**Motor-driven 14 inch truss Dobsonian telescope**

**Who and why**
- For amateur observers and clubs who drive to dark sites, set up at night and want faint objects held in view.
- A Newtonian reflector with an open truss tube, on a low altitude-azimuth base with motors.

**Volume and maker**
- 10 a year, to order.
- We are a small instrument workshop for wood and metal. Local firms cut, machine, bend, weld, cast, mould and coat; optics and standard parts come from catalogues.

**Must fit**
- Primary mirror blank: 350 mm across, 30 mm thick, 5.9 kg. The optician figures it anywhere from f/4.5 to f/5.5.
- Eyepieces with 50.8 mm and 31.75 mm barrels, up to 0.5 kg.
- A 12 V vehicle socket.

**Observing**
- Eyepiece no higher than 1,750 mm above the ground at the zenith.
- Reaches from the zenith down to 10 degrees above the horizon, and the full circle in azimuth.
- At least 30 mm of focus travel.
- The primary keeps its figure at every altitude, and can be tilted at least 1 degree each way for alignment.

**Moving**
- Smallest motor step on the sky: 0.5 arcsecond or less.
- Can also be aimed by hand, with less than 10 N at the eyepiece at 45 degrees altitude.
- Stays where it is left, with any permitted eyepiece and with the power off.
- If the tube meets a person or a stop, each drive gives way below 20 Nm at its axis and its motor stops.
- At most 20 W.

**Carrying and setting up**
- At most 55 kg in all, and no single load over 30 kg.
- Every load passes a 700 mm doorway.
- Set up and aligned in the dark without tools, with nothing loose above the open mirror.

**Environment**
- Grass or gravel, dew, -10 to 30 °C, and storage in a damp garage.

## Design

**Eyepiece height and a stiff open tube**

Eyepiece height settles the optics. The box's tail corner swings at 424 mm about the altitude axis, and the rocker floor's top is 84 mm up. I put the axis at 528 mm, which leaves about 20 mm under the tail. With an f/4.5 mirror, 1,575 mm focal length, the eyepiece then stands at 528 + 1,025 = 1,553 mm. At f/5.5 it would be 350 mm higher, over the limit, so f/4.5 it is. The folded focus falls 310 mm from the tube's axis, where the cone is 310 / 4.5 = 69 mm wide. A 75 mm secondary covers it.

The tube divides into a mirror box, eight poles and a cage. Four upright poles would be simpler. In 19 x 1 mm aluminium tube, though, they would bend by about 2.9 mm under the cage's estimated 3.2 kg at the horizon: 31 N x 892³ / (4 x 12EI). Eight poles in four triangles carry the same load along their length. Four of them take about 39 N each, and the cage drops by some 0.05 mm, joints apart. Cords from cage to box preload the joints. Each has a stopper knot that slips into a keyhole in the cage, and a knurled nut under the top panel draws it tight. The keyhole takes 2.7 mm of slack and the nut gives 8.8 mm. The screw's end is burred, so that the nut can't drop into the open box.

The pole heads are forks, open at the top, and the cage is lowered on to them with its thumb screws already in place. The feet are clamped by 140 mm screws whose knobs lie at the hand openings in the box. A lid covers the mirror meanwhile.

The secondary hangs on four 1.2 mm wires. At the hub they hook in to the left and right of the axis in turn; wires aimed straight at the axis would hardly resist a twist.

**Two axes that move by hand and by motor**

The box turns on two crescents of 277 mm running radius. Rollers at all four bearing points would leave no drag to hold the tube when an eyepiece is changed. PTFE pads at all four would give about 9.6 Nm, and with some imbalance that exceeds 10 N at the eyepiece. I use two pads on the drive side and two 608 ball bearings on the other, 35 degrees each side of straight down. With an estimated 29 kg tube, the drag is 142 N / cos 35° x 0.1 x 0.277 m = 4.8 Nm. The base does the same with two rollers and one pad: 134 N x 0.1 x 0.222 m = 3 Nm.

A counterweight slides on a dovetail rail. It is a hollow steel can, 1.8 kg with its saddle. Over 152 mm of full engagement it balances 0.27 kg at the eyepiece. A solid one would add 11 kg at 339 mm from the axis, 37 Nm out of balance at the zenith.

A 1.8 degree stepper at 1/64 step makes 12,800 steps a turn, so 0.5 arcsecond needs at least 203:1. A 20 mm friction roller on the crescent gives only 28:1 and would need a gearbox. A single-start worm on a large wheel does it in one stage: 290 teeth in altitude, 250 in azimuth, module 2.

A worm fixed in place would need backlash, because the plywood moves with the weather, and it would not yield to a person. So each worm rides on a bracket that swings on one post, and a spring presses it into mesh with about 17 N in altitude and 18 N in azimuth. The 20 degree flanks push it out at 17 / tan 20° = 47 N, which at 291 mm is 13.6 Nm. Azimuth yields at 12.4 Nm. A plunger switch then stops the motor. Half a turn of an eccentric cam moves the worm 5.25 mm out. The teeth overlap by 4.25 mm, so the axis is free for the hand.

Cables must not wind up, yet the travel must exceed a full circle, which one fixed peg would prevent. A loose arm on the pivot, pushed by a peg in the floor, swings between two pegs in the ground board and gives 190 degrees each way.

**Holding 30 mm of glass**

The mirror is nearly twelve times as wide as it is thick, so three pads would let it sag between them. Nine pads on three rocking triangles carry 0.66 kg each. They lie at radii of 71 and 143 mm, and each triangle pivots at 106 mm, its pads' centroid. Each pivot is a narrow shoulder on an M10 x 1 screw with a knob, reached from the open tail. A 4 mm rod sling takes the edge load as the tube tilts, and three clips stand 4 mm clear of the face.

**Ten a year**

Nothing here justifies a mould or a casting pattern. Boards, crescents and rings are birch plywood, CNC routed, so inside corners have a radius of 4.5 mm or more and four thicknesses serve throughout: 9, 12, 18 and 22 mm. Ribs and the counterweight rail are beech. The wheel and toothed sector are aluminium plate, hobbed and hard anodised. Each drive bracket is one bent aluminium sheet, so that worm bearings and motor face share a piece. Worms and pivot are turned stainless steel, and the worm shafts are ground stainless bar. Guides, mirror pads and sights are machined acetal. The counterweight is welded from tube and sheet.

I buy the mirrors, NEMA 17 motors, controller, beam couplings, switches, ball bearings, laser finder, cords and fasteners.

Assembly starts with feet, wheel and stop arm on the ground board. The rocker goes over them and the pivot pin is fitted. Both drives are built on the bench and hung on their posts. The box is joined with its cell, top panel and crescents, then the mirror goes in through the top. With the altitude worm released, the box is lowered in upright. Poles and cage follow, then cords and alignment. Without the cage the box is tail-heavy, so it must stay at the zenith until the cage is on, and be back there before the cage comes off. Unlocked, the tube could swing up against someone, so both times an M8 knob screw in the rocker's far side locks it there: turned in by 18 mm, it goes through the wall of the mirror box.

**Check against the brief**

Eyepiece height is met at 1,553 mm (limit 1,750). Altitude is met: 89 degrees of travel, from the zenith to 1 degree above the horizon (limit 10). Azimuth is met at 380 degrees, between stops and not endless. Focus travel is met at 34 mm (at least 30), and the focus, 310 mm out, lies within reach of both barrels' seats: 285 to 319 and 297 to 331 mm. Motor steps are met at 0.35 and 0.41 arcsecond (limit 0.5).

Mirror tilt is met at about 1.2 degrees (at least 1), from 3.3 mm of screw over 159 mm; a screw lowered by more than 3.5 mm can bring a guide pin against the glass. The mirror's figure is to be tested on a star.

Hand force should be about 8 N at worst in altitude and 5 N in azimuth, but this rests on handbook friction: to be tested. With the worm released, changing a 0.5 kg eyepiece at 10 degrees altitude shifts the balance by 4.9 N x 0.97 m = 4.8 Nm, as much as the drag, so the tube can move: a stand-in weight or more drag has to be worked out, then tested. Power-off holding in mesh has a thin margin, because the worm's slope of 0.084 is only just under a greased friction of 0.1: to be tested, and a thicker worm fitted if it slips. The yield torques of 12 to 14 Nm leave out friction on the teeth. At 0.1 it brings altitude to 17 / tan 14.3° x 0.291 = 19.4 Nm, and the spring stiffens as it gives, so 20 Nm can be passed: weaker springs must be chosen, and tested too.

Power isn't shown yet. The motors take 16 of the 20 W: two phases at 1.2 A in each motor, 2 x 1.2² x (3 + 2.4) ohm. The controller's draw has to be measured, and the current cut if it passes 4 W. The vehicle socket is met by a car plug, whose 3 A fuse carries 20 W / 12 V = 1.7 A. Mass is estimated at 46 kg in all (limit 55) and 24 kg for the loaded box (limit 30), to be weighed. The 700 mm doorway is met: the base is 652 mm from its junction box to its lock knob, and the mirror box 576 mm across the crescents, carried sideways.

Tool-free set-up should be met. Poles and cage need no tool and leave nothing loose. Plain nuts on the cords and the primary would need a spanner, and socket screws at the secondary and the laser finder a hex key, so all of these are knurled. Whether they hold finger-tight, and whether the cords' knots go home easily in the dark, is to be tested.

Soft ground, dew, cold and damp storage are to be tested, on the bought controller above all. The wood is painted or varnished and the steel I make is stainless or painted. The pole clamp screws, cell screws and the cage's T-nuts could rust in plain blackened steel, so I buy them in stainless steel, blackened against stray light.

Three weak spots remain. Below about 60 degrees altitude the front guide cheeks no longer face the box, and only the rear pair keeps it in track; front guides that bear on the crescents must be added. The drive brackets have 0.4 mm of end play on their posts and can rock slightly, which shims must take up. At the zenith, a push of under 40 N at the eyepiece can tip the telescope. The feet must stand as far out as the doorway allows, on arms that clear the azimuth drive and don't catch the trailing cables. With feet 360 mm from the pivot the limit is still only about 60 N, 451 N x 0.21 m / 1.553 m, so feet that fold out further have to be worked out, and the instructions must warn that someone stumbling against the tube can tip it.

Open points, not yet in the model that follows:
- wider-set feet, which hold up its release
- front guides, shims, worm springs and the eyepiece's balance, likewise

design.py (build123d, millimetres) builds the pieces and their assembly, and ends with product, the parts list, where each made piece names the folder of its shop programs. Its other words: bodies: what moves as one, the first standing still; joins: how the copies of a body hold; joints: a tree, each at 0 in the pose drawn; stops: copies that meet at the end of a range; couples: gears, screws, belts and cables; followers: pushed along until they touch; springs: their two ends; cables: drawn only; order: each copy with the way it comes from, and how far; show: about six seconds of the product at work; beside: lies by the product; tube: a soft hose that may be pinched shut; pushed: stays until it is moved on; yearly: how many are made in a year; spec: the ratings, loads, sizes and flows of such a product. Part 1 of 3:

FILE: design.py
"""Motor-driven 14 inch truss Dobsonian telescope."""
from functools import cache
from math import acos, asin, atan2, cos, degrees, hypot, pi, radians, sin, sqrt, tan

from build123d import *


AXIS_Z, TILT = 528, 33  # height of the altitude axis; lean of the tube from the zenith
THIN, MID, THICK = 12, 18, 22  # birch plywood
CORNER, PLAY = 4.5, 0.2  # routed inside corners; play of a glued housing
HOUSED, SHOULDER = 8, 13  # depth of a housing, and the shoulder that hides its end
CLEAR = {3: 3.4, 3.5: 4, 4: 4.5, 5: 5.5, 6: 6.6}  # clearance holes
PILOT = {3: 2, 3.5: 2.5, 4: 2.8}  # pilot holes for wood screws
WASHER = {4: (4.3, 9, 0.8), 5: (5.3, 10, 1), 6: (6.4, 12, 1.6), 10: (10.5, 20, 2)}  # ISO 7089
WIDE_WASHER, WAVE_WASHER = (22, 6.6, 2), (12, 6.4, 0.5)  # DIN 440 and DIN 137, for M6
EYE_WASHER = (15, 5.3, 1.2)  # ISO 7093, for M5: black, between the eye screws' nuts and the plywood
WOOD_SINK, SINK = 2, 2.24  # countersink over screw diameter: wood screws, ISO 10642

# Worm gears, greased, the same for both axes
MODULE, FLANK, BACKLASH, WHEEL_T = 2, 20, 0.25, 8
WORM_R, WORM_L, HUB_R, HUB_L = 12, 36, 9, 12
LEAD_ANGLE = degrees(asin(MODULE / (2 * WORM_R)))
LEAD = pi * MODULE / cos(radians(LEAD_ANGLE))
AZ_TEETH, ALT_TEETH = 250, 290
AZ_R, ALT_R = (teeth * LEAD / (2 * pi) for teeth in (AZ_TEETH, ALT_TEETH))
MESH_R = WORM_R - 0.25  # a spring presses each worm in until both flanks touch, and so takes up the backlash

# Base
FOOT_D, FOOT_R, GROUND_Z, GROUND_R = 60, 210, 2 * MID, 244  # feet of two layers keep the pivot's stud 20 off the ground
WHEEL_Z, WHEEL_BORE_R, WHEEL_SCREW_R, TRACK_R = GROUND_Z + MID, 184, 198, 222
PIVOT_D, PIVOT_THREAD, PIVOT_AF, PIVOT_HEAD, PIVOT_STUD = 16, 10, 24, 5, 36
PIVOT_BUSH_D, PIVOT_FLANGE_D, FLANGE_T = 22, 32, 2
ROLLER_BORE, ROLLER_D, ROLLER_W = 8, 22, 7  # ball bearing 608
AXLE_D, AXLE_L, AXLE_SCREW, PIN_L = ROLLER_BORE + 0.008, 50, 18, 20  # a k5 seat
SLIDE_L, SLIDE_W, SLIDE_T, SLIDE_SCREW, SLIDE_SUNK, SLIDE_PILOT = 30, 18, 4, 8, 1, 14  # PTFE pads give each axis the drag that holds it when aimed by hand
AZ_LIMIT, ARM_L, ARM_W, ARM_T, ARM_HUB = 190, 130, 20, 10, 36  # a swinging stop keeps the cables from winding up
PEG_D, PEG_L, GROUND_PEG_R, FLOOR_PEG_R = 8, 24, 100, 120

# Rocker
FLOOR_Z = WHEEL_Z + WHEEL_T + SLIDE_T
FLOOR_TOP, ROCKER_TOP = FLOOR_Z + MID, 315
ROCKER_X, ROCKER_IN = 275, 244
ROCKER_OUT = ROCKER_IN + THICK
FLOOR_REAR, LEDGE_X, LEDGE_Y = 200, 247, 176
FRONT_WALL, REAR_WALL = (-263, 130), (162, 40)  # x and height
ROLLER_ANGLE = 35  # pads on the drive side, rollers on the other
CHEEK_W, CHEEK_H, CHEEK_T, CHEEK_SUNK, CHEEK_BORE, CHEEK_SCREW = 64, 46, 6, 3, 3.5, (14, -19)
CHEEK_CORNER, CHEEK_LEAD, CHEEK_RAMP = 13, 3.3, 15  # the ramp starts under the wood's face, and leaves no ledge; degrees
RIB_X, RIB_W, RIB_T, RIB_Z, RIB_TOP, RIB_SCREW_Z = 133, 50, 48, 100, 254, 133
LOCK_R, LOCK_D, LOCK_L, LOCK_BACK, LOCK_NUT = 325, 8, 40, 18, (10, 11, 22, 1.5)  # a knob screw locks the mirror box at the zenith; it stands set back
RIB_NOTCH, BOLT_POCKETS = (-29, 6.5, 36), (8, 16)  # from and to the worm's axis, depth; under the pivot's and the cam's bolt

# Drives: x along the worm, y toward the wheel, z toward the bracket, which swings on its post at -x and has its cam on the post at +x
WEB_Z, SHEET_T, BEND_R, LEG_Z = 28, 4, 5, -21
ALT_BRACKET = (-186, 212, -24, 28)  # x from, x to, y from, y to
AZ_BRACKET = (-190, 190, -22, 46)  # stands further out, for the wheel under the floor
ALT_BOX, AZ_BOX, BOX_W, BOX_H, BOX_SCREW = (184, 6), (6, 8), 46, 36, 8
ALT_POST, AZ_POST = (RIB_X, 15), (127, 32)
PEDESTAL_D, PEDESTAL_T, SPIGOT, JOURNAL_D, JOURNAL_L = 20, 2, 10, 10, SHEET_T + 0.4  # the posts, greased, with end play for the thickest sheet
CAM_D, CAM_T, CAM_THROW, CAM_FREE, CAM_PIN_D = 30, 9, 12, 1.5, 7  # half a turn takes the worm out of mesh; under its nut
SPRING_LUG, LUG_SCREW, ALT_LUG, AZ_LUG = (30, 10, 36), 8, (140, -12), (-165, 5)
ALT_SPRING, AZ_SPRING = (12, 1.1, 50, 97, 22), (10, 1.5, 34, 47, 14)  # outside, wire, fitted and free length, coils
SWITCH_D, SWITCH_L, PLUNGER_D, PLUNGER_OUT, PLUNGER_RANGE = 8, 30, 4, 5, (-2, 2)  # stops the motor when an overload pushes its worm out
SHAFT_D, SHAFT_PLAY, BUSH_D = 10, 0.04, 14
BLOCK_W, BLOCK_T, BLOCK_SCREW = 20, 12, 5  # the blocks slide on their screws to take up the end play
BLOCK_X = WORM_L / 2 + HUB_L + 0.02 + FLANGE_T
SHAFT_FROM, SHAFT_SHORT = -46, 30
SHAFT_FLAT, SHAFT_FLAT_L = 4, 8  # flats for the set screws of worm and coupling: from the axis, length
MOTOR_FLAT, MOTOR_FLAT_L, COUPLING_SCREW_Z = 2, 15, (-17, -37)  # the motor's D-cut shaft; the coupling's screws, from the motor's face
MOTOR_W, MOTOR_HOLES, MOTOR_PILOT, MOTOR_SHAFT = 42, 31, 22, 5  # NEMA 17
ALT_MOTOR_L, AZ_MOTOR_L = 40, 34
FLYWHEEL_D, FLYWHEEL_L, FLYWHEEL_GAP, FLYWHEEL_DISH = 42, 18, 4, (28, 3)  # no wider than the motor, to clear the rocker side

# Mirror box; the tube's frame has its origin on the altitude axis and z toward the sky
HALF, BOX_TOP, BOX_BOTTOM, REBATE = 240, 30, -350, 6
INSIDE, PANEL_Z = HALF - THIN, BOX_TOP - THIN
WINDOW_W, WINDOW_H, WINDOW_Z = 100, 95, -52
OPENING, OPENING_CORNER = 380, 105  # its corners leave 50 for the hands that lift the mirror
LID_T, LID_LIP, LID_RIM, LID_KNOB = 9, 5, 9, 25
RIM_R, CRESCENT_R, RUNNER_R, CRESCENT_MID, CRESCENT_HALF = 275, 162, 195, -44.5, 89.5  # angles from the tube's tail
NOTCH_R, NOTCH_W, NOTCH_H, TIP_PIN = 238, 24, 14, (5, 40, 16)
STRIP_T, STRIP_W, BUFFER_D, BUFFER_H = 2, 2 * THICK - 3, 12, 7
RUN_R = RIM_R + STRIP_T
CRESCENT_BOLTS = [(220, a) for a in (33, -20, -65)]
SECTOR_R, SECTOR_GAPS = 188, (-160, -57)
SECTOR_SCREWS = [(220, -45 + a) for a in (-37, 0, 37)] + [(252, -45 + a) for a in (-56, -46, -15, 15, 46, 56)]
STEM_Y, SPARE_Y, STEM_T, STEM_Z, STEM_BOLTS = 137, 72, 20, (-257, 27), (-5, -88)
STEM_FOOT, STEM_WAIST, STEM_FACE, DOVETAIL = 38, 16, 42, 20  # a dovetail rail: width on the wall, height of its widest line, width of its face, degrees
CROSS_Y, CROSS_W, CROSS_BOLT, END_PIN = (-40, 230), 22, 20, (5, 24, 12)
CAN_D, CAN_L, CAN_WALL, CAN_END, CAN_Z = 150, 92, 3, 2, -152  # hollow: so far off the tube's axis, a solid one would overbalance it
PLUG_D, PLUG_ANGLE = 4, -70  # shuts the hole that vents the weld
SADDLE_T, SADDLE_Z, SADDLE_LEG, SADDLE_SCREW, SADDLE_LIFT = 3, (-52, 80), 20, 66, 1  # the weight slides along the stem to balance the eyepiece

# Primary mirror and its nine-point cell
MIRROR_R, MIRROR_T, FOCAL, MIRROR_Z = 175, 30, 1575, -265
PAD_IN, PAD_OUT, PAD_D, PAD_T, PAD_PEG = 71, 143, 14, 5, 6
LIFT_R, TRIANGLE_T, TRIANGLE_EDGE = 106, 5, 11
GUIDE_R, GUIDE_L, GUIDE_SEAT = 20, 24, (4.1, 8)  # a pin keeps each triangle from turning
TRIANGLE_Z = MIRROR_Z - PAD_T - TRIANGLE_T
BAR_W, BAR_T, BAR_TOP, BAR_SCREW = 30, 15, -285, 8
ADJUSTER_D, ADJUSTER_L, ADJUSTER_TIP, ADJUSTER_KNOB, ADJUSTER_NUT = 10, 36, 4, (26, 9), (30, 10, 5)
CLIP_D, CLIP_HEAD, CLIP_H = 20, (42, 5), MIRROR_Z + MIRROR_T + 4 - BAR_TOP
SLING_D, SLING_Z, SLING_END = 4, -251, HALF + 8
SLING_ROOM = 3  # a side, to let the mirror in; its weight draws the rod snug
SLING_R = MIRROR_R + SLING_D / 2 + SLING_ROOM
LIFT_X, LIFT_Y = LIFT_R * cos(radians(60)), LIFT_R * sin(radians(60))
BARS = {"lower": (-LIFT_R, [0], [-159, 159]), "middle": (LIFT_X, [-LIFT_Y, LIFT_Y], []), "upper": (186, [], [0])}  # x, adjusters, clips

# Truss
POLE_D, POLE_WALL, POLE_R = 19, 1, 214
POLE_FOOT, POLE_HEAD = (197, -12), (16, 880)  # across, z
POLE_LEAN = degrees(atan2(POLE_FOOT[0] - POLE_HEAD[0], POLE_HEAD[1] - POLE_FOOT[1]))
POLE_SPAN = hypot(POLE_FOOT[0] - POLE_HEAD[0], POLE_HEAD[1] - POLE_FOOT[1])
TAB_T, TAB_L, TAB_TIP, END_L, SPIGOT_L = 8, 22, 9, 25, 25
FORK_FLARE, KNOB_HEAD, TEE_NUT = 14, (16, 8), (6.5, 9, 17, 1.2)  # the cage's captive thumb screws drop into the poles' forks
SOCKET_FROM, SOCKET_W, SOCKET_H, SOCKET_BORE, SOCKET_SCREWS = 167, 60, 40, 19.3, [(193, 176), (176, 193)]
CLAMP_D, CLAMP_L, CLAMP_AT, CLAMP_KNOB = 8, 140, 14, (32, 10)  # long screws bring the clamps' knobs to the hand openings
EYE_D, EYE_L, EYE_THREAD, EYE_HOLE, EYE_AT = 5, 44, 34, 3.2, 4
CORD_D, CORD_EYE_Z, CORD_TOP = 2, 44, 872
CORD_KNOT, CORD_NUT = (8, 5), (20, 5, 4)  # a second hole, so far above the cord's own, makes a keyhole for its knot; knurled nuts
TAGS = {0: (75, 120, 790), 90: (100, 440, 795), 180: (100, 795), 270: (85, 127, 622, 795)}  # round beads on the upper wall's cord, sleeves on the others
BEAD_D = 12

# Cage
RING_Z, CAGE_H = 909, 262
STRUT_Z = (RING_Z + THIN, RING_Z + THIN + CAGE_H)
CAGE_TOP = STRUT_Z[1] + THIN
RING_IN, RING_OUT, LOBE_IN, LOBE_OUT = 199, 217, 190, 223
STRUT_R = POLE_R - TAB_T / 2 - THIN
STRUT_W, FLARE_W, FLARE_H, TENON_W, LUG_Z = 104, 136, 26, 66, 862
BOARD_W, BOARD_TENON, FOCUS_ANGLE = 84, 50, 45
FOCUS_Z = 1025
RAIL_W, RAIL_T, RAIL_L = 12, 15, 256
SIGHT_X, SIGHT_W, SIGHT_H, SIGHT_FOOT, SIGHT_BORE, SIGHT_LAND = -40, 24, 17, 14, 15, 4
FRONT_SIGHT, REAR_SIGHT = (1140, 32), (1087, 20)  # z, length
POINTER_D, POINTER_L, POINTER_Z = 12, 110, 1160  # a laser finder: it pivots in the front sight, and three screws in the rear one aim it
INSERT_D, INSERT_L, INSERT_SUNK = 4, 4, 0.2  # brass heat-set inserts for the aim screws
SPIDER_Z, SPIDER_EYE_R, WIRE_D, WIRE_BEND, HOOK_L, HOOK_OUT = 1137, 182, 1.2, 2.4, 8, 3.3
POST_D, POST_BORE, POST_TOP, POST_NECK, POST_HOOK_R = 12, 5, 1186, (7, 6), 4.3
POST_SPIGOT, POST_SEAT = 8, 8.1  # the post's shouldered foot goes right through the hub, in epoxy
SPIDER_HUB_D, SPIDER_HUB_T, SPIDER_HUB_Z, TILT_SCREW_R = 50, 12, 1090, 17
HUB_HOOK_R, HUB_HOOK_ANGLE = 21, 38  # the wires pass the axis to the left and right in turn, so that a twist must stretch them
HOLDER_D, HOLDER_TOP, CENTRE_L, CENTRE_SEAT = 50, 1078, 135, 12  # centre bolt and tilt screws move the holder 4 each way along the tube
SECONDARY_D, SECONDARY_T, SECONDARY_OFFSET, DAB_T = 75, 12, 4, 2  # set off toward the wide side of the light cone
HOLDER_FACE = FOCUS_Z + (SECONDARY_T + DAB_T) * sqrt(2)

# Crayford focuser: z along its axis from the board, the shaft on the -y side
BODY_D, BODY_L, BODY_BORE = 70, 62, 56
BODY_FLANGE, FLANGE_W, FLANGE_TOP, LUG_Y, LUG_H = 8, 80, 28, -47, 46
BODY_SCREWS = [(-35, 22), (35, 22), (-24, -36), (24, -36)]
RACE_BORE, RACE_D, RACE_W, RACE_SPACER, RACE_NOTCH = 3, 7, 3, 0.5, 9  # the drawtube rolls on four ball bearings 683
DRAW_D, DRAW_L, DRAW_FLAT, COLLAR_D, COLLAR_L, DRAW_OUT, FOCUS_RANGE = 55, 97, 26.5, 64, 12, 6, (-5, 29)
BARREL_2, BARREL_125 = 50.8, 31.75  # 2 inch and 1.25 inch eyepiece barrels
ADAPTER_D, ADAPTER_T, ADAPTER_L = 54, 12, 22
SPINDLE_D, SPINDLE_Z, KNOB_D, KNOB_L = 4, 31, 26, 12
CHANNEL_W, PRESS_GAP, PRESS_PLAY, FOCUS_SPRING = 14, 0.5, 0.04, (10, 1.6, 12, 15.3, 3.5)  # the shaft turns in the groove of a sprung pad
COVER_W, COVER_T, COVER_SCREW = 30, 2, 11
SPINDLE_Y, KNOB_X = -DRAW_FLAT - SPINDLE_D / 2, BODY_D / 2 + 0.2

UP, DOWN = (Align.CENTER, Align.CENTER, Align.MIN), (Align.CENTER, Align.CENTER, Align.MAX)
FLIP, TO_X = Rot(180, 0, 0), Rot(0, 90, 0)
QUARTERS, THIRDS = [Rot(0, 0, a) for a in (0, 90, 180, 270)], [Rot(0, 0, a) for a in (60, 180, 300)]


def at(point, z_dir, x_dir=None):
    return Plane(origin=point, x_dir=x_dir, z_dir=z_dir).location


def rim(r, angle, hand=1):
    """A point on a side board, by radius and angle from straight down."""
    return hand * r * sin(radians(angle)), -r * cos(radians(angle))


def holes(places, d, depth, sink=0):
    """Holes along each place's -z, with a 90 degree countersink of diameter sink."""
    with Locations(*places):
        Cylinder(d / 2, depth, align=DOWN, mode=Mode.SUBTRACT)
        if sink:
            Cone(d / 2, sink / 2, (sink - d) / 2, align=DOWN, mode=Mode.SUBTRACT)


def through(points, screw, top, sink=0):
    """Clearance holes down through a board."""
    holes([(x, y, top) for x, y in points], CLEAR[screw], top, sink * screw)


def patch(x0, x1, y0, y1, radius=0, mode=Mode.ADD):
    with Locations(((x0 + x1) / 2, (y0 + y1) / 2)):
        if radius:
            RectangleRounded(abs(x1 - x0), abs(y1 - y0), radius, mode=mode)
        else:
            Rectangle(abs(x1 - x0), abs(y1 - y0), mode=mode)


def corners(sketch, *points):
    return [sketch.vertices().sort_by_distance((x, y, 0))[0] for x, y in points]


def turned(*profile):
    """A round piece from its half section, (radius, z) by (radius, z)."""
    with BuildPart() as piece:
        with BuildSketch(Plane.XZ):
            Polygon(*profile, align=None)
        revolve(axis=Axis.Z)
    return piece.part


@cache
def tube(d, bore, length):
    return turned((bore / 2, 0), (d / 2, 0), (d / 2, length), (bore / 2, length))


def spring(outside, wire, fitted, free, coils):
    return tube(outside, outside - 2 * wire, fitted)


def band(r0, r1, a0, a1):
    """Part of a ring, between two angles from straight down."""
    with BuildSketch() as sketch:
        with BuildLine():
            ThreePointArc(rim(r1, a0), rim(r1, (a0 + a1) / 2), rim(r1, a1))
            Line(rim(r1, a1), rim(r0, a1))
            ThreePointArc(rim(r0, a1), rim(r0, (a0 + a1) / 2), rim(r0, a0))
            Line(rim(r0, a0), rim(r1, a0))
        make_face()
    return sketch.sketch


def tooth_gap(r):
    """One gap of a worm wheel of pitch radius r, on +x, slanted at the worm's lead angle."""
    half = [(r + h, (LEAD / 2 + BACKLASH) / 2 + h * tan(radians(FLANK))) for h in (-1.25 * MODULE, 1.25 * MODULE)]
    way = Vector(0, tan(radians(LEAD_ANGLE)), 1)
    with BuildPart() as gap:
        with BuildSketch(Plane(Vector(0, 0, WHEEL_T / 2) - way * WHEEL_T)):
            Polygon(*[(x, -y) for x, y in half], *half[::-1], align=None)
        extrude(amount=2 * WHEEL_T * way.length, dir=way.normalized())
    return gap.part


# ---- Base

FEET = [(turn * Pos(FOOT_R, 0)).position for turn in THIRDS]
WHEEL_SCREWS = [rim(WHEEL_SCREW_R, a) for a in range(0, 360, 60)]
JOURNAL = FLOOR_TOP + FLANGE_T + 1 - WHEEL_Z - WASHER[10][2]
GROUND_TOUCH, FLOOR_TOUCH = (degrees(asin((ARM_W + PEG_D) / 2 / r)) for r in (GROUND_PEG_R, FLOOR_PEG_R))
ARM_SWING = AZ_LIMIT - 180 + FLOOR_TOUCH
GROUND_PEGS = [Rot(0, 0, s * (ARM_SWING + GROUND_TOUCH)) * Pos(-GROUND_PEG_R, 0) for s in (-1, 1)]
FLOOR_PEG_Z = WHEEL_Z + 2


@cache
def make_foot():
    with BuildPart() as foot:
        Cylinder(FOOT_D / 2, MID, align=UP)
        through([(0, 0)], 4, MID, WOOD_SINK)
    return foot.part


def make_ground_board():
    with BuildPart() as board:
        Cylinder(GROUND_R, MID, align=UP)
        holes([(0, 0, MID)], PIVOT_THREAD, MID)
        holes([(x, y, MID) for x, y in WHEEL_SCREWS] + [(p.X, p.Y, MID) for p in FEET], PILOT[4], MID)
        holes([Pos(0, 0, MID) * peg for peg in GROUND_PEGS], PEG_D, PEG_L - ARM_T)
    return board.part


def make_stop_arm():
    """Swings on the pivot pin; the floor's peg pushes it against either peg of the ground board."""
    with BuildPart() as arm:
        with BuildSketch() as plan:
            Circle(ARM_HUB / 2)
            patch(-ARM_L, 0, -ARM_W / 2, ARM_W / 2)
            fillet(plan.vertices(), CORNER)
            Circle(PIVOT_D / 2 + 0.1, mode=Mode.SUBTRACT)
        extrude(amount=ARM_T)
        holes([FLIP], WASHER[10][1] + 2, WASHER[10][2] + 0.5)
    return arm.part


def make_azimuth_wheel():
    with BuildPart() as wheel:
        add(tube(2 * (AZ_R + MODULE), 2 * WHEEL_BORE_R, WHEEL_T))
        through(WHEEL_SCREWS, 4, WHEEL_T, WOOD_SINK)
        gap = tooth_gap(AZ_R)
        with PolarLocations(0, AZ_TEETH):
            add(gap, mode=Mode.SUBTRACT)
    return wheel.part


def make_pivot_pin():
    with BuildPart() as pin:
        with BuildSketch(Plane.XY.offset(JOURNAL)):
            RegularPolygon(PIVOT_AF / 2, 6, major_radius=False)
        extrude(amount=PIVOT_HEAD)
        Cylinder(PIVOT_D / 2 - 0.03, JOURNAL, align=UP)
        Cylinder(PIVOT_THREAD / 2, PIVOT_STUD, align=DOWN)
        chamfer(pin.edges().sort_by(Axis.Z)[0], 1)
    return pin.part


def bush(bore, d, length, flange):
    return turned((bore / 2, -length), (d / 2 - 0.2, -length), (d / 2, 0.7 - length), (d / 2, 0), (flange / 2, 0), (flange / 2, FLANGE_T), (bore / 2, FLANGE_T))


def make_pivot_bush():
    return bush(PIVOT_D, PIVOT_BUSH_D - 0.06, MID + 1, PIVOT_FLANGE_D)


# ---- Rocker

AXLE_DEPTH = WHEEL_Z + WHEEL_T + ROLLER_D / 2 + ROLLER_BORE / 2 - FLOOR_Z
CRADLE_R, ROLLER_R = RUN_R + 2, RUN_R + ROLLER_D / 2
CHEEK_TOP = ROLLER_R - CRADLE_R - 1
AZ_X, ALT_Z = AZ_R + MESH_R, AXIS_Z - ALT_R - MESH_R  # the worms' axes
STUDS = [(AZ_X - AZ_POST[1], s * AZ_POST[0]) for s in (-1, 1)]
RIB_BOLT_Z = ALT_Z + ALT_POST[1]
AXLE_TURNS = THIRDS[::2]
SLIDE_SCREWS = [(-SLIDE_SCREW, 0), (SLIDE_SCREW, 0)]
FLOOR_SLIDE = Pos(-TRACK_R, 0, MID) * Rot(0, 0, 90)
SIDE_SLIDES = [Pos(0, AXIS_Z) * Rot(0, 0, a) * at((0, -RUN_R - SLIDE_T, SLIDE_W / 2), (0, 1, 0), (1, 0, 0)) for a in (-ROLLER_ANGLE, ROLLER_ANGLE)]
SIDE_PILOTS = [seat * Pos(x, y) for seat in SIDE_SLIDES for x, y in SLIDE_SCREWS]
# Where the foot of each spring and the nose of each switch lie in their drive, z along them
ALT_SPRING_AT = at((RIB_X, ALT_LUG[1] - SPRING_LUG[1] / 2 - ALT_SPRING[2], 0), (0, 1, 0))

ALT_SWITCH_AT = at((RIB_X + 15, ALT_LUG[1] + SPRING_LUG[1] / 2 + PLUNGER_OUT, 12), (0, -1, 0))
AZ_SPRING_AT = at((AZ_LUG[0], AZ_LUG[1] + SPRING_LUG[1] / 2 + AZ_SPRING[2], WEB_Z - PEDESTAL_T - MID / 2), (0, -1, 0))
AZ_SWITCH_AT = at((BLOCK_X + BLOCK_T / 2, BLOCK_W / 2 + PLUNGER_OUT, WEB_Z - PEDESTAL_T - MID / 2), (0, -1, 0))
LEAD_X = AZ_X - AZ_SWITCH_AT.position.Y - SWITCH_L - 6
# Place, diameter and depth of the bores for spring, switch and the switch's lead
FLOOR_BORES = [(Pos(LEDGE_X, -AZ_LUG[0], MID / 2) * TO_X, AZ_SPRING[0] + 1, LEDGE_X - AZ_X + AZ_SPRING_AT.position.Y),
               (Pos(LEDGE_X, -AZ_SWITCH_AT.position.X, MID / 2) * TO_X, SWITCH_D + 0.1, LEDGE_X - LEAD_X + 5),
               (Pos(LEAD_X, -AZ_SWITCH_AT.position.X) * FLIP, 5, MID / 2)]

RIB_BORES = [(at((0, RIB_TOP, RIB_T + PEDESTAL_T - WEB_Z), (0, 1, 0)), ALT_SPRING[0] + 1, RIB_TOP - ALT_Z - ALT_SPRING_AT.position.Y),
             (at((ALT_SWITCH_AT.position.X - RIB_X, RIB_TOP, RIB_T + PEDESTAL_T - WEB_Z + ALT_SWITCH_AT.position.Z), (0, 1, 0)), SWITCH_D + 0.1, SWITCH_L)]


def floor_board():
    """Underside up."""
    with BuildPart() as floor:
        with BuildSketch() as plan:
            patch(-ROCKER_X, FLOOR_REAR, -ROCKER_IN - HOUSED, ROCKER_IN + HOUSED)
            patch(0, LEDGE_X, -LEDGE_Y, LEDGE_Y)
            fillet(corners(plan, *[(x, y) for x in (FLOOR_REAR, LEDGE_X) for y in (-LEDGE_Y, LEDGE_Y)]), CORNER)
            Circle(PIVOT_BUSH_D / 2, mode=Mode.SUBTRACT)
            with Locations(*[turn * Pos(TRACK_R, 0) for turn in AXLE_TURNS]):
                RectangleRounded(ROLLER_W + 4, ROLLER_D + 8, CORNER, mode=Mode.SUBTRACT)
        extrude(amount=MID)
        with BuildSketch(Plane.XY.offset(MID)):
            with Locations(*[turn * Pos(TRACK_R, 0) for turn in AXLE_TURNS]):
                SlotCenterToCenter(AXLE_L, ROLLER_BORE + 2)
        extrude(amount=-AXLE_DEPTH, mode=Mode.SUBTRACT)
        holes([turn * Pos(TRACK_R + x, 0, MID) for turn in AXLE_TURNS for x in (-AXLE_SCREW, AXLE_SCREW)], CLEAR[3], MID)
        holes([FLOOR_SLIDE * Pos(x, y) for x, y in SLIDE_SCREWS], PILOT[3], SLIDE_PILOT)
        holes([(x, y, MID) for x, y in STUDS], JOURNAL_D, MID)
        holes([(FLOOR_PEG_R, 0, MID)], PEG_D, FLOOR_PEG_Z + PEG_L - FLOOR_Z)
    return floor.part


def make_floor():
    with BuildPart() as floor:
        add(floor_board())
        for place, d, depth in FLOOR_BORES:
            holes([place], d, depth)
    return floor.part


@cache
def make_slide_pad():
    with BuildPart() as pad:
        Box(SLIDE_L, SLIDE_W, SLIDE_T, align=UP)
        holes([(x, y, SLIDE_T) for x, y in SLIDE_SCREWS], CLEAR[3], SLIDE_T, 3 * WOOD_SINK + 2 * SLIDE_SUNK)
    return pad.part


@cache
def make_floor_axle():
    with BuildPart() as axle:
        Cylinder(AXLE_D / 2, AXLE_L, rotation=(0, 90, 0))
        holes([(x, 0, ROLLER_BORE) for x in (-AXLE_SCREW, AXLE_SCREW)], 3, 2 * ROLLER_BORE)
    return axle.part


def rocker_side(hand):
    """Inner face up; hand is -1 for the drive side."""
    seats = [Pos(0, AXIS_Z) * Rot(0, 0, a) * Pos(0, -ROLLER_R) for a in (-ROLLER_ANGLE, ROLLER_ANGLE)]
    face = Plane.XY.offset(THICK)
    with BuildPart() as side:
        with BuildSketch() as plan:
            patch(-ROCKER_X, ROCKER_X, FLOOR_Z, ROCKER_TOP)
            fillet(corners(plan, (hand * ROCKER_X, ROCKER_TOP)), 30)
            fillet(corners(plan, (-hand * ROCKER_X, ROCKER_TOP)), 8)
            with Locations((0, AXIS_Z)):
                Circle(CRADLE_R, mode=Mode.SUBTRACT)
            if hand < 0:
                with Locations(*seats):  # flats for the pads
                    patch(-SLIDE_L / 2 - CORNER, SLIDE_L / 2 + CORNER, ROLLER_D / 2 - SLIDE_T, ROLLER_D, CORNER, Mode.SUBTRACT)
        extrude(amount=THICK)
        with BuildSketch(face):  # housings for the floor and the end walls
            patch(-hand * (ROCKER_X + 10), hand * (FLOOR_REAR + CORNER), FLOOR_Z - 10, FLOOR_TOP, CORNER)
            for x, height in (FRONT_WALL, REAR_WALL):
                patch(hand * (x - PLAY / 2), hand * (x + MID + PLAY / 2), FLOOR_Z, FLOOR_TOP + height - SHOULDER + 2 * CORNER, CORNER)
        extrude(amount=-HOUSED, mode=Mode.SUBTRACT)
        with BuildSketch(face):  # seats for the cheeks
            with Locations(*seats):
                patch(-CHEEK_W / 2 - PLAY, CHEEK_W / 2 + PLAY, CHEEK_TOP - CHEEK_H - PLAY, ROLLER_D, CORNER)
        extrude(amount=-CHEEK_SUNK, mode=Mode.SUBTRACT)
        seats = [seat * Pos(0, 0, THICK) for seat in seats]
        holes([seat * Pos(s * CHEEK_SCREW[0], CHEEK_SCREW[1]) for seat in seats for s in (-1, 1)], PILOT[3.5], MID)
        if hand > 0:
            holes(seats, ROLLER_D + 5, CHEEK_SUNK + ROLLER_W + 2)
            holes(seats, ROLLER_BORE, CHEEK_SUNK + PIN_L - CHEEK_BORE)
            holes([(0, AXIS_Z - LOCK_R, THICK)], LOCK_NUT[0], THICK)
        else:
            holes(SIDE_PILOTS, PILOT[3], SLIDE_PILOT)
            for x, depth in zip((RIB_X, -RIB_X), BOLT_POCKETS):
                holes([(x, RIB_BOLT_Z, THICK)], 22, depth)
            through([(x, RIB_BOLT_Z) for x in (-RIB_X, RIB_X)], 6, THICK)
            through([(x, RIB_SCREW_Z) for x in (-RIB_X, RIB_X)], 4, THICK, WOOD_SINK)
    return side.part


def make_near_rocker_side():
    return rocker_side(-1)


def make_far_rocker_side():
    return rocker_side(1)


def rocker_wall(height):
    with BuildPart() as wall:
        with BuildSketch() as plan:
            patch(-ROCKER_IN, ROCKER_IN, 0, height)
            patch(-ROCKER_IN - HOUSED, ROCKER_IN + HOUSED, 0, height - SHOULDER)
            fillet(corners(plan, (-ROCKER_IN, height - SHOULDER), (ROCKER_IN, height - SHOULDER)), CORNER)
        extrude(amount=MID)
    return wall.part


def make_front_wall():
    return rocker_wall(FRONT_WALL[1])


def make_rear_wall():
    return rocker_wall(REAR_WALL[1])


@cache
def make_cheek():
    """Guides the mirror box in and sideways; on the far side a roller's pin rests in its notch, which is open on the unloaded side."""
    with BuildPart() as cheek:
        with BuildSketch():
            patch(-CHEEK_W / 2, CHEEK_W / 2, CHEEK_TOP - CHEEK_H, CHEEK_TOP, CHEEK_CORNER)
        extrude(amount=CHEEK_T)
        top = cheek.faces().sort_by(Axis.Z)[-1]
        chamfer(top.edges(), CHEEK_LEAD / tan(radians(CHEEK_RAMP)), CHEEK_LEAD, reference=top)
        with BuildSketch():
            with Locations((0, CHEEK_TOP / 2)):
                SlotCenterToCenter(CHEEK_TOP, ROLLER_BORE, rotation=90)
        extrude(amount=CHEEK_T, mode=Mode.SUBTRACT)
        through([(s * CHEEK_SCREW[0], CHEEK_SCREW[1]) for s in (-1, 1)], 3.5, CHEEK_T, WOOD_SINK)
    return cheek.part


def make_rib():
    """Its back lies on z = 0."""
    with BuildPart() as rib:
        with BuildSketch():
            patch(-RIB_W / 2, RIB_W / 2, RIB_Z, RIB_TOP)
        extrude(amount=RIB_T)
        holes([(0, RIB_BOLT_Z, RIB_T)], JOURNAL_D, RIB_T)
        holes([Pos(0, RIB_SCREW_Z) * FLIP], PILOT[4], 26)
    return rib.part


def make_notched_rib():
    """The worm's shaft and the spring lug swing in its notch; it holds the spring below them and the switch above."""
    low, high, deep = RIB_NOTCH
    with BuildPart() as rib:
        add(make_rib())
        with BuildSketch(Plane.XY.offset(RIB_T)):
            patch(-RIB_W / 2, RIB_W / 2, ALT_Z + low, ALT_Z + high)
        extrude(amount=-deep, mode=Mode.SUBTRACT)
        for place, d, depth in RIB_BORES:
            holes([place], d, depth)
    return rib.part


# ---- Drives

BLOCK_SCREWS = [(s * (BLOCK_X + BLOCK_T / 2), y) for s in (-1, 1) for y in (-BLOCK_SCREW, BLOCK_SCREW)]
MOTOR_SCREWS = [(y, z) for y in (-MOTOR_HOLES / 2, MOTOR_HOLES / 2) for z in (-MOTOR_HOLES / 2, MOTOR_HOLES / 2)]
ALT_BOX_SCREWS = [(ALT_BOX[0], ALT_BOX[1] + y) for y in (-BOX_SCREW, BOX_SCREW)]
AZ_BOX_SCREWS = [(AZ_BOX[0] + x, AZ_BOX[1]) for x in (-BOX_SCREW, BOX_SCREW)]
ALT_LUG_SCREWS, AZ_LUG_SCREWS = ([(x - LUG_SCREW, y), (x + LUG_SCREW, y)] for x, y in (ALT_LUG, AZ_LUG))
CAM_PIN_Y = (CAM_D - CAM_THROW + CAM_PIN_D) / 2 + CAM_FREE
SET_SCREW_Z = (WORM_L + HUB_L) / 2
WORM_HALF = [(SHAFT_D / 2, WORM_L / 2 + HUB_L), (HUB_R, WORM_L / 2 + HUB_L), (HUB_R, WORM_L / 2), (WORM_R + MODULE, WORM_L / 2)]
WORM_BLANK = WORM_HALF + [(r, -z) for r, z in WORM_HALF[::-1]]


def post_slot(x, y, edge):
    """Lets the bracket swing past the cam's post."""
    with BuildSketch() as slot:
        with Locations((x, (y + edge - CAM_FREE) / 2)):
            SlotCenterToCenter(edge - y + CAM_FREE, JOURNAL_D + 2, rotation=90)
    return slot.sketch


def bracket(x0, x1, y0, y1, post, screws):
    top, (x, y) = WEB_Z + SHEET_T, post
    with BuildPart() as strip:
        with BuildSketch(Plane.XZ.offset(-y1)):
            patch(x0, x1, 2 * LEG_Z, top, BEND_R + SHEET_T)
            patch(x0 + SHEET_T, x1 - SHEET_T, 3 * LEG_Z, WEB_Z, BEND_R, Mode.SUBTRACT)
            patch(x0, x1, 3 * LEG_Z, LEG_Z, mode=Mode.SUBTRACT)
        extrude(amount=y1 - y0)
        through(BLOCK_SCREWS + screws, 4, top)
        holes([(-x, y, top)], JOURNAL_D, SHEET_T)
        holes([(x, y - CAM_PIN_Y, top)], 4, SHEET_T)
        extrude(Pos(0, 0, WEB_Z) * post_slot(x, y, y1), SHEET_T, mode=Mode.SUBTRACT)
        holes([Pos(x1, 0, 0) * TO_X], MOTOR_PILOT + 0.5, SHEET_T)
        holes([Pos(x1, y, z) * TO_X for y, z in MOTOR_SCREWS], CLEAR[3], SHEET_T)
    return strip.part


def make_altitude_bar():
    return bracket(*ALT_BRACKET, ALT_POST, ALT_BOX_SCREWS + ALT_LUG_SCREWS)


def make_azimuth_bracket():
    return bracket(*AZ_BRACKET, AZ_POST, AZ_BOX_SCREWS + AZ_LUG_SCREWS)


def make_drive_post():
    """Its spigot sits in the wood and its bolt draws it down; the bracket is free on its journal."""
    r, spigot, top = JOURNAL_D / 2 - 0.02, JOURNAL_D / 2 - 0.05, PEDESTAL_T + JOURNAL_L
    return turned((3, -SPIGOT), (spigot, -SPIGOT), (spigot, 0), (PEDESTAL_D / 2, 0), (PEDESTAL_D / 2, PEDESTAL_T), (r, PEDESTAL_T), (r, top), (3, top))


CAM_BORE = Pos(0, -CAM_THROW / 2, CAM_T)


@cache
def make_release_cam():
    """An eccentric; its upper half is knurled."""
    with BuildPart() as cam:
        Cylinder(CAM_D / 2, CAM_T, align=UP)
        chamfer(cam.edges().sort_by(Axis.Z)[-1], 0.5)
        holes([CAM_BORE], 6.2, CAM_T)
    return cam.part


@cache
def make_spring_lug():
    with BuildPart() as lug:
        Box(*SPRING_LUG, align=DOWN)
        holes([(x, 0, 0) for x in (-LUG_SCREW, LUG_SCREW)], 4, 10)
    return lug.part


def make_altitude_spring():
    """Carries the drive's weight and presses the worm in with about 17 N: the worm gives way before the tube lifts."""
    return spring(*ALT_SPRING)


def make_azimuth_spring():
    """On the bracket's short arm; presses the worm in with about 18 N."""
    return spring(*AZ_SPRING)


@cache
def make_worm():
    """Single start, right-handed; at z = 0 the thread points to +y."""
    tip, root = WORM_R + MODULE, WORM_R - 1.25 * MODULE
    half = [(r, LEAD / 4 + (r - WORM_R) * tan(radians(FLANK))) for r in (root, tip + 0.5)]
    with BuildPart() as groove:
        with BuildSketch(Plane.XZ):
            Polygon(*[(r, -z) for r, z in half], *half[::-1], align=None)
        sweep(path=Edge.make_helix(LEAD, LEAD, WORM_R), is_frenet=True)
    with BuildPart() as worm:
        add(turned(*WORM_BLANK))
        for turn in range(-4, 4):
            add(Pos(0, 0, (turn + 0.25) * LEAD) * groove.part, mode=Mode.SUBTRACT)
        holes([Pos(HUB_R, 0, SET_SCREW_Z) * TO_X], 4, HUB_R)
    return worm.part


def shaft_flats(motor_x):
    return [z - SHAFT_FROM for z in (SET_SCREW_Z, motor_x + COUPLING_SCREW_Z[1])]


def worm_shaft(motor_x):
    with BuildPart() as shaft:
        Cylinder((SHAFT_D - SHAFT_PLAY) / 2, motor_x - SHAFT_SHORT - SHAFT_FROM, align=UP)
        with Locations(*[Pos(SHAFT_FLAT, 0, z) * TO_X for z in shaft_flats(motor_x)]):
            Box(SHAFT_FLAT_L, SHAFT_D, SHAFT_D, align=UP, mode=Mode.SUBTRACT)
    return shaft.part


def make_altitude_shaft():
    return worm_shaft(ALT_BRACKET[1])


def make_azimuth_shaft():
    return worm_shaft(AZ_BRACKET[1])


@cache
def make_bush_block():
    with BuildPart() as block:
        with BuildSketch(Plane.YZ):
            patch(-BLOCK_W / 2, BLOCK_W / 2, -BLOCK_W / 2, WEB_Z)
            Circle(BUSH_D / 2, mode=Mode.SUBTRACT)
        extrude(amount=BLOCK_T)
        holes([(BLOCK_T / 2, y, WEB_Z) for y in (-BLOCK_SCREW, BLOCK_SCREW)], 4, 10)
    return block.part


@cache
def make_worm_bush():
    return bush(SHAFT_D, BUSH_D - 0.04, BLOCK_T, 2 * HUB_R)


FLYWHEEL_SCREW_Z = 6


def make_flywheel():
    r, (dish, deep) = FLYWHEEL_D / 2, FLYWHEEL_DISH
    with BuildPart() as wheel:
        Cylinder(r, FLYWHEEL_L, align=UP)
        chamfer(wheel.edges().sort_by(Axis.Z)[-1], 1)
        holes([(0, 0, FLYWHEEL_L)], dish, deep)
        holes([(0, 0, FLYWHEEL_L)], MOTOR_SHAFT, FLYWHEEL_L)
        holes([Pos(r, 0, FLYWHEEL_SCREW_Z) * TO_X], 4, r)
    return wheel.part


# ---- Mirror box

PANEL_HALF = INSIDE + REBATE
BAR_Z = BAR_TOP - BAR_T / 2
BAR_SCREWS = [(x + s * BAR_SCREW, BAR_Z) for x, _, _ in BARS.values() for s in (-1, 1)]
T_BOLTS = [(STEM_Y, z) for z in STEM_BOLTS] + [(y, STEM_Z[0] - CROSS_W / 2) for y in (CROSS_Y[0] + CROSS_BOLT, CROSS_Y[1] - CROSS_BOLT)]
SPARE_BOLTS = [(SPARE_Y, z) for z in STEM_BOLTS] + [(-STEM_Y, STEM_BOLTS[0])]  # they only fill their holes
END_PINS = [at((y, STEM_Z[0] - CROSS_W / 2, STEM_T / 2), (s, 0, 0)) for y, s in zip(CROSS_Y, (-1, 1))]


def box_wall(half):
    """Inner face up, with its hand opening and the rebate for the top panel."""
    with BuildPart() as wall:
        with BuildSketch():
            patch(-half, half, BOX_BOTTOM, BOX_TOP)
            with Locations((0, WINDOW_Z)):
                RectangleRounded(WINDOW_W, WINDOW_H, CORNER, mode=Mode.SUBTRACT)
        extrude(amount=THIN)
        with BuildSketch(Plane.XY.offset(THIN)):
            patch(-half, half, PANEL_Z, BOX_TOP)
        extrude(amount=-REBATE, mode=Mode.SUBTRACT)
    return wall.part


def box_side(hand):
    with BuildPart() as side:
        add(box_wall(PANEL_HALF))
        through([rim(r, a, hand) for r, a in CRESCENT_BOLTS], 6, THIN)
        holes([Pos(hand * x, z) * FLIP for x, z in BAR_SCREWS], CLEAR[5], THIN, 5 * SINK)
        if hand > 0:
            holes([(0, -LOCK_R, THIN)], LOCK_D + 2, THIN)
    return side.part


def make_near_box_side():
    return box_side(-1)


def make_far_box_side():
    return box_side(1)


def make_lower_wall():
    with BuildPart() as wall:
        add(box_wall(HALF))
        with BuildSketch(Plane.XY.offset(THIN)):
            for s in (-1, 1):
                patch(s * INSIDE, s * HALF, BOX_BOTTOM, BOX_TOP)
        extrude(amount=-REBATE, mode=Mode.SUBTRACT)
    return wall.part


def make_upper_wall():
    with BuildPart() as wall:
        add(make_lower_wall())
        through([(y, SLING_Z) for y in (-SLING_R, SLING_R)], 4, THIN)
        through([(-y, z) for y, z in T_BOLTS + SPARE_BOLTS], 5, THIN)
    return wall.part


def pole_across(z):
    return POLE_FOOT[0] - (z - POLE_FOOT[1]) * tan(radians(POLE_LEAN))


def make_top_panel():
    across = pole_across(PANEL_Z + THIN / 2)
    with BuildPart() as panel:
        with BuildSketch():
            Rectangle(2 * PANEL_HALF, 2 * PANEL_HALF)
            RectangleRounded(OPENING, OPENING, OPENING_CORNER, mode=Mode.SUBTRACT)
            with PolarLocations((POLE_R + across) / sqrt(2), 4, 45):
                SlotCenterToCenter((POLE_R - across) * sqrt(2), POLE_D + 5, rotation=90, mode=Mode.SUBTRACT)
        extrude(amount=THIN)
        holes([turn * Pos(x, y, THIN) for turn in QUARTERS for x, y in SOCKET_SCREWS], CLEAR[5], THIN, 5 * SINK)
        holes([turn * Pos(POLE_R, 0, THIN) for turn in QUARTERS], CLEAR[5], THIN)
    return panel.part


def make_mirror_lid():
    """Its lip sits in the top panel's opening while the truss goes up, and in store; it leaves on edge between the poles."""
    with BuildPart() as lid:
        with BuildSketch():
            RectangleRounded(OPENING + 2 * LID_RIM, OPENING + 2 * LID_RIM, OPENING_CORNER + LID_RIM)
        extrude(amount=LID_T - LID_LIP)
        with BuildSketch():
            RectangleRounded(OPENING - 1, OPENING - 1, OPENING_CORNER - 0.5)
        extrude(amount=-LID_LIP)
        holes([Pos(0, 0, -LID_LIP) * FLIP], CLEAR[6], LID_T, 6 * SINK)
    return lid.part

def tip_seats(hand):
    """The floors of the notches in a crescent's two tips, z out of the wood."""
    return [Rot(0, 0, hand * CRESCENT_MID + s * CRESCENT_HALF) * at((-s * NOTCH_H, -NOTCH_R, THICK / 2), (s, 0, 0)) for s in (-1, 1)]

def crescent(hand):
    """Outer face up."""
    ends = [hand * CRESCENT_MID + s * CRESCENT_HALF for s in (-1, 1)]
    with BuildPart() as board:
        with BuildSketch():
            add(band(CRESCENT_R, RIM_R, *ends))
            with Locations(*[Rot(0, 0, a) * Pos(0, -NOTCH_R) for a in ends]):
                RectangleRounded(2 * NOTCH_H, NOTCH_W, CORNER, mode=Mode.SUBTRACT)
        extrude(amount=THICK)
        through([rim(r, a, hand) for r, a in CRESCENT_BOLTS], 6, THICK, SINK)
        holes(tip_seats(hand), TIP_PIN[0], TIP_PIN[2])
        if hand > 0:
            holes([(*rim(r, a), THICK) for r, a in SECTOR_SCREWS], PILOT[4], MID)
    return board.part


def make_near_crescent():
    return crescent(1)


def make_far_crescent():
    return crescent(-1)


# A buffer's rim meets the rocker's top at the zenith, and again just above the horizon
STOP_ANGLE = degrees(acos((AXIS_Z - ROCKER_TOP) / hypot(RUN_R + BUFFER_H, BUFFER_D / 2)) + atan2(BUFFER_D / 2, RUN_R + BUFFER_H))
BUFFER_HALF = STOP_ANGLE - CRESCENT_MID
ALT_RANGE = (TILT - 2 * (BUFFER_HALF - STOP_ANGLE), TILT)


def buffer_seats(r, middle):
    return [Rot(0, 0, middle + s * BUFFER_HALF) * at((0, -r, THICK / 2), (0, -1, 0)) for s in (-1, 1)]


@cache
def make_runner():
    """The crescent's inner layer, which rides on the rollers."""
    with BuildPart() as runner:
        extrude(band(RUNNER_R, RIM_R, CRESCENT_MID - CRESCENT_HALF, CRESCENT_MID + CRESCENT_HALF), THICK, (0, 0, 1))
        through([rim(r, a) for r, a in CRESCENT_BOLTS], 6, THICK)
        holes(buffer_seats(RIM_R, CRESCENT_MID), PILOT[4], 24)
    return runner.part


@cache
def make_rim_strip():
    with BuildPart() as strip:
        extrude(Pos(0, 0, THICK - STRIP_W / 2) * band(RIM_R, RUN_R, -CRESCENT_HALF, CRESCENT_HALF), STRIP_W, (0, 0, 1))
        holes(buffer_seats(RUN_R, 0), CLEAR[4], 2 * STRIP_T)
    return strip.part


@cache
def make_buffer():
    with BuildPart() as buffer:
        Cylinder(BUFFER_D / 2, BUFFER_H, align=UP)
        through([(0, 0)], 4, BUFFER_H, WOOD_SINK)
    return buffer.part


def sector_blank():
    return band(SECTOR_R, ALT_R + MODULE, *[90 + n * 360 / ALT_TEETH for n in SECTOR_GAPS])


def make_arc_plate():
    first, last = SECTOR_GAPS
    with BuildPart() as plate:
        extrude(sector_blank(), WHEEL_T, (0, 0, 1))
        through([rim(r, a) for r, a in SECTOR_SCREWS], 4, WHEEL_T, WOOD_SINK)
        gap = tooth_gap(ALT_R)
        with Locations(*[Rot(0, 0, n * 360 / ALT_TEETH) for n in range(first, last + 1)]):
            add(gap, mode=Mode.SUBTRACT)
    return plate.part


STEM_HALF = [(STEM_FOOT / 2, 0), (STEM_FOOT / 2 + STEM_WAIST * tan(radians(DOVETAIL)), STEM_WAIST), (STEM_FACE / 2, STEM_T)]
STEM_SECTION = STEM_HALF + [(-x, z) for x, z in STEM_HALF[::-1]]
SADDLE_MID = STEM_T + SADDLE_LIFT + SADDLE_T / 2
SADDLE_HALF = STEM_FOOT / 2 + SADDLE_MID * tan(radians(DOVETAIL)) + SADDLE_T / 2 / cos(radians(DOVETAIL))
SADDLE_TOP = SADDLE_MID + SADDLE_T / 2


def make_bracket_stem():
    with BuildPart() as stem:
        with BuildSketch(Plane.XZ.offset(-STEM_Z[1])):
            Polygon(*[(STEM_Y + x, z) for x, z in STEM_SECTION], align=None)
        extrude(amount=STEM_Z[1] - STEM_Z[0])
        through(T_BOLTS[:2], 5, STEM_T, SINK)
    return stem.part


def make_bracket_bar():
    with BuildPart() as bar:
        with BuildSketch():
            patch(*CROSS_Y, STEM_Z[0] - CROSS_W, STEM_Z[0])
        extrude(amount=STEM_T)
        through(T_BOLTS[2:], 5, STEM_T)
        holes(END_PINS, END_PIN[0], END_PIN[2])
    return bar.part


def make_saddle():
    """A channel that grips the stem's dovetail when its thumb screw lifts it."""
    x, z = rim(SADDLE_LEG, DOVETAIL)
    with BuildPart() as saddle:
        with BuildSketch(Plane.XZ.offset(-SADDLE_Z[1])):
            with BuildLine():
                FilletPolyline((x - SADDLE_HALF, SADDLE_MID + z), (-SADDLE_HALF, SADDLE_MID), (SADDLE_HALF, SADDLE_MID), (SADDLE_HALF - x, SADDLE_MID + z), radius=1.5 * SADDLE_T)
            trace(line_width=SADDLE_T)
        extrude(amount=SADDLE_Z[1] - SADDLE_Z[0])
        holes([(0, SADDLE_SCREW, SADDLE_TOP)], CLEAR[6], SADDLE_T)
    return saddle.part


def make_counterweight():
    with BuildPart() as can:
        add(tube(CAN_D, CAN_D - 2 * CAN_WALL, CAN_L))
        holes([Pos(CAN_D / 2, 0, CAN_L / 2) * TO_X], PLUG_D, 2 * CAN_WALL)
    return can.part


def make_counterweight_end():
    return tube(CAN_D - 2 * CAN_WALL - 0.3, 0, CAN_END)


# ---- Mirror cell

PADS = [(PAD_IN - LIFT_R, 0)] + [(PAD_OUT * cos(radians(30)) - LIFT_R, s * PAD_OUT * sin(radians(30))) for s in (-1, 1)]
GUIDE_HOLES = [rim(GUIDE_R, a) for a in (0, 120, 240)]
CLIP_GROOVE = (TRIANGLE_T + 0.5, 0.65, 3.2)  # z, width, diameter: DIN 6799
ADJUSTER_TOP = TRIANGLE_T + 2.5


def cell_bar(name):
    _, adjusters, clips = BARS[name]
    with BuildPart() as bar:
        Box(BAR_W, 2 * INSIDE, BAR_T, align=UP)
        if adjusters:
            holes([(0, y, BAR_T) for y in adjusters], ADJUSTER_D, BAR_T)
            holes([(0, y + GUIDE_R, BAR_T) for y in adjusters], *GUIDE_SEAT)
        if clips:
            through([(0, y) for y in clips], 6, BAR_T)
        holes([at((x, s * INSIDE, BAR_T / 2), (0, s, 0)) for x in (-BAR_SCREW, BAR_SCREW) for s in (-1, 1)], 5, 15)
    return bar.part


def make_lower_cell_bar():
    return cell_bar("lower")


def make_middle_cell_bar():
    return cell_bar("middle")


def make_upper_cell_bar():
    return cell_bar("upper")


@cache
def make_triangle():
    with BuildPart() as triangle:
        with BuildSketch():
            Polygon(*PADS, align=None)
            offset(amount=TRIANGLE_EDGE)
        extrude(amount=TRIANGLE_T)
        holes([(x, y, TRIANGLE_T) for x, y in PADS], PAD_PEG, TRIANGLE_T)
        through([(0, 0)], 4, TRIANGLE_T)
        through(GUIDE_HOLES, 5, TRIANGLE_T)
    return triangle.part


@cache
def make_mirror_pad():
    """Its peg is knurled."""
    peg = PAD_PEG / 2 + 0.03
    return turned((0, 0.5 - TRIANGLE_T), (peg - 0.3, 0.5 - TRIANGLE_T), (peg, 1.2 - TRIANGLE_T), (peg, 0), (PAD_D / 2, 0), (PAD_D / 2, PAD_T), (0, PAD_T))


@cache
def make_adjuster():
    """M10 x 1; the triangle rocks on its narrow shoulder."""
    (knob, high), (z, wide, groove), tip, r = ADJUSTER_KNOB, CLIP_GROOVE, ADJUSTER_TIP / 2, ADJUSTER_D / 2
    return turned((0, ADJUSTER_TOP), (tip, ADJUSTER_TOP), (tip, z + wide), (groove / 2, z + wide), (groove / 2, z), (tip, z), (tip, 0), (r - 1.5, 0), (r, -1.5),
                  (r, -ADJUSTER_L), (knob / 2 - 0.5, -ADJUSTER_L), (knob / 2, -ADJUSTER_L - 0.5), (knob / 2, -ADJUSTER_L - high), (0, -ADJUSTER_L - high))


@cache
def make_mirror_clip():
    with BuildPart() as clip:
        Cylinder(CLIP_D / 2, CLIP_H, align=UP)
        with Locations((0, 0, CLIP_H)):
            Cylinder(CLIP_HEAD[0] / 2, CLIP_HEAD[1], align=UP)
        holes([FLIP], 6, 18)
    return clip.part


def make_sling():
    with BuildPart() as sling:
        with BuildLine():
            Line((SLING_END, SLING_R), (SLING_ROOM, SLING_R))
            ThreePointArc((SLING_ROOM, SLING_R), (SLING_ROOM - SLING_R, 0), (SLING_ROOM, -SLING_R))
            Line((SLING_ROOM, -SLING_R), (SLING_END, -SLING_R))
        with BuildSketch(Plane((SLING_END, SLING_R, 0), z_dir=(1, 0, 0))):
            Circle(SLING_D / 2)
        sweep()
    return sling.part


# ---- Truss

SOCKET_SEATS = [Pos(POLE_R, *POLE_FOOT) * Rot(POLE_LEAN, 0, 0), Pos(POLE_FOOT[0], POLE_R, POLE_FOOT[1]) * Rot(0, -POLE_LEAN, 0)]
SOCKET_CLAMPS = [seat * at((0, 0, CLAMP_AT), way) for seat, way in zip(SOCKET_SEATS, ((0, -1, 0), (-1, 0, 0)))]  # on the poles' axes, square to them
CLAMP_REACH = (POLE_FOOT[0] - SOCKET_FROM) / cos(radians(POLE_LEAN)) - (CLAMP_AT - CLAMP_D / 2) * tan(radians(POLE_LEAN))


@cache
def make_pole_socket():
    with BuildPart() as socket:
        with BuildSketch(Plane.XY.offset(PANEL_Z)):
            patch(SOCKET_FROM, SOCKET_FROM + SOCKET_W, SOCKET_FROM, SOCKET_FROM + SOCKET_W)
        extrude(amount=-SOCKET_H)
        holes([seat * Pos(0, 0, SOCKET_H) for seat in SOCKET_SEATS], SOCKET_BORE, SOCKET_H)
        holes([clamp * Pos(0, 0, CLAMP_REACH) for clamp in SOCKET_CLAMPS], CLAMP_D, CLAMP_REACH)
        holes([(x, y, PANEL_Z) for x, y in SOCKET_SCREWS], 5, 15)
    return socket.part


def make_pole():
    return tube(POLE_D, POLE_D - 2 * POLE_WALL, POLE_SPAN - END_L)


SPIGOT_R, SPIGOT_END = POLE_D / 2 - POLE_WALL - 0.1, -END_L - SPIGOT_L
POLE_END_BLANK = [(0, SPIGOT_END), (SPIGOT_R - 1, SPIGOT_END), (SPIGOT_R, SPIGOT_END + 1), (SPIGOT_R, -END_L), (POLE_D / 2, -END_L), (POLE_D / 2, TAB_TIP), (0, TAB_TIP)]


@cache
def make_pole_plug():
    """Backs the thin tube under the clamp screw."""
    return tube(2 * SPIGOT_R, 0, SPIGOT_L)


def fork():
    """The slot in which a pole bolt rests; it flares, because the pole leans."""
    r = CLEAR[5] / 2
    x, z = rim(r, 90 - FORK_FLARE)
    mouth = x + (2 * TAB_TIP - z) * tan(radians(FORK_FLARE))
    with BuildSketch() as slot:
        with Locations((0, r - 2.5)):
            Circle(r)
            Polygon((x, z), (mouth, 2 * TAB_TIP), (-mouth, 2 * TAB_TIP), (-x, z), align=None)
    return slot.sketch
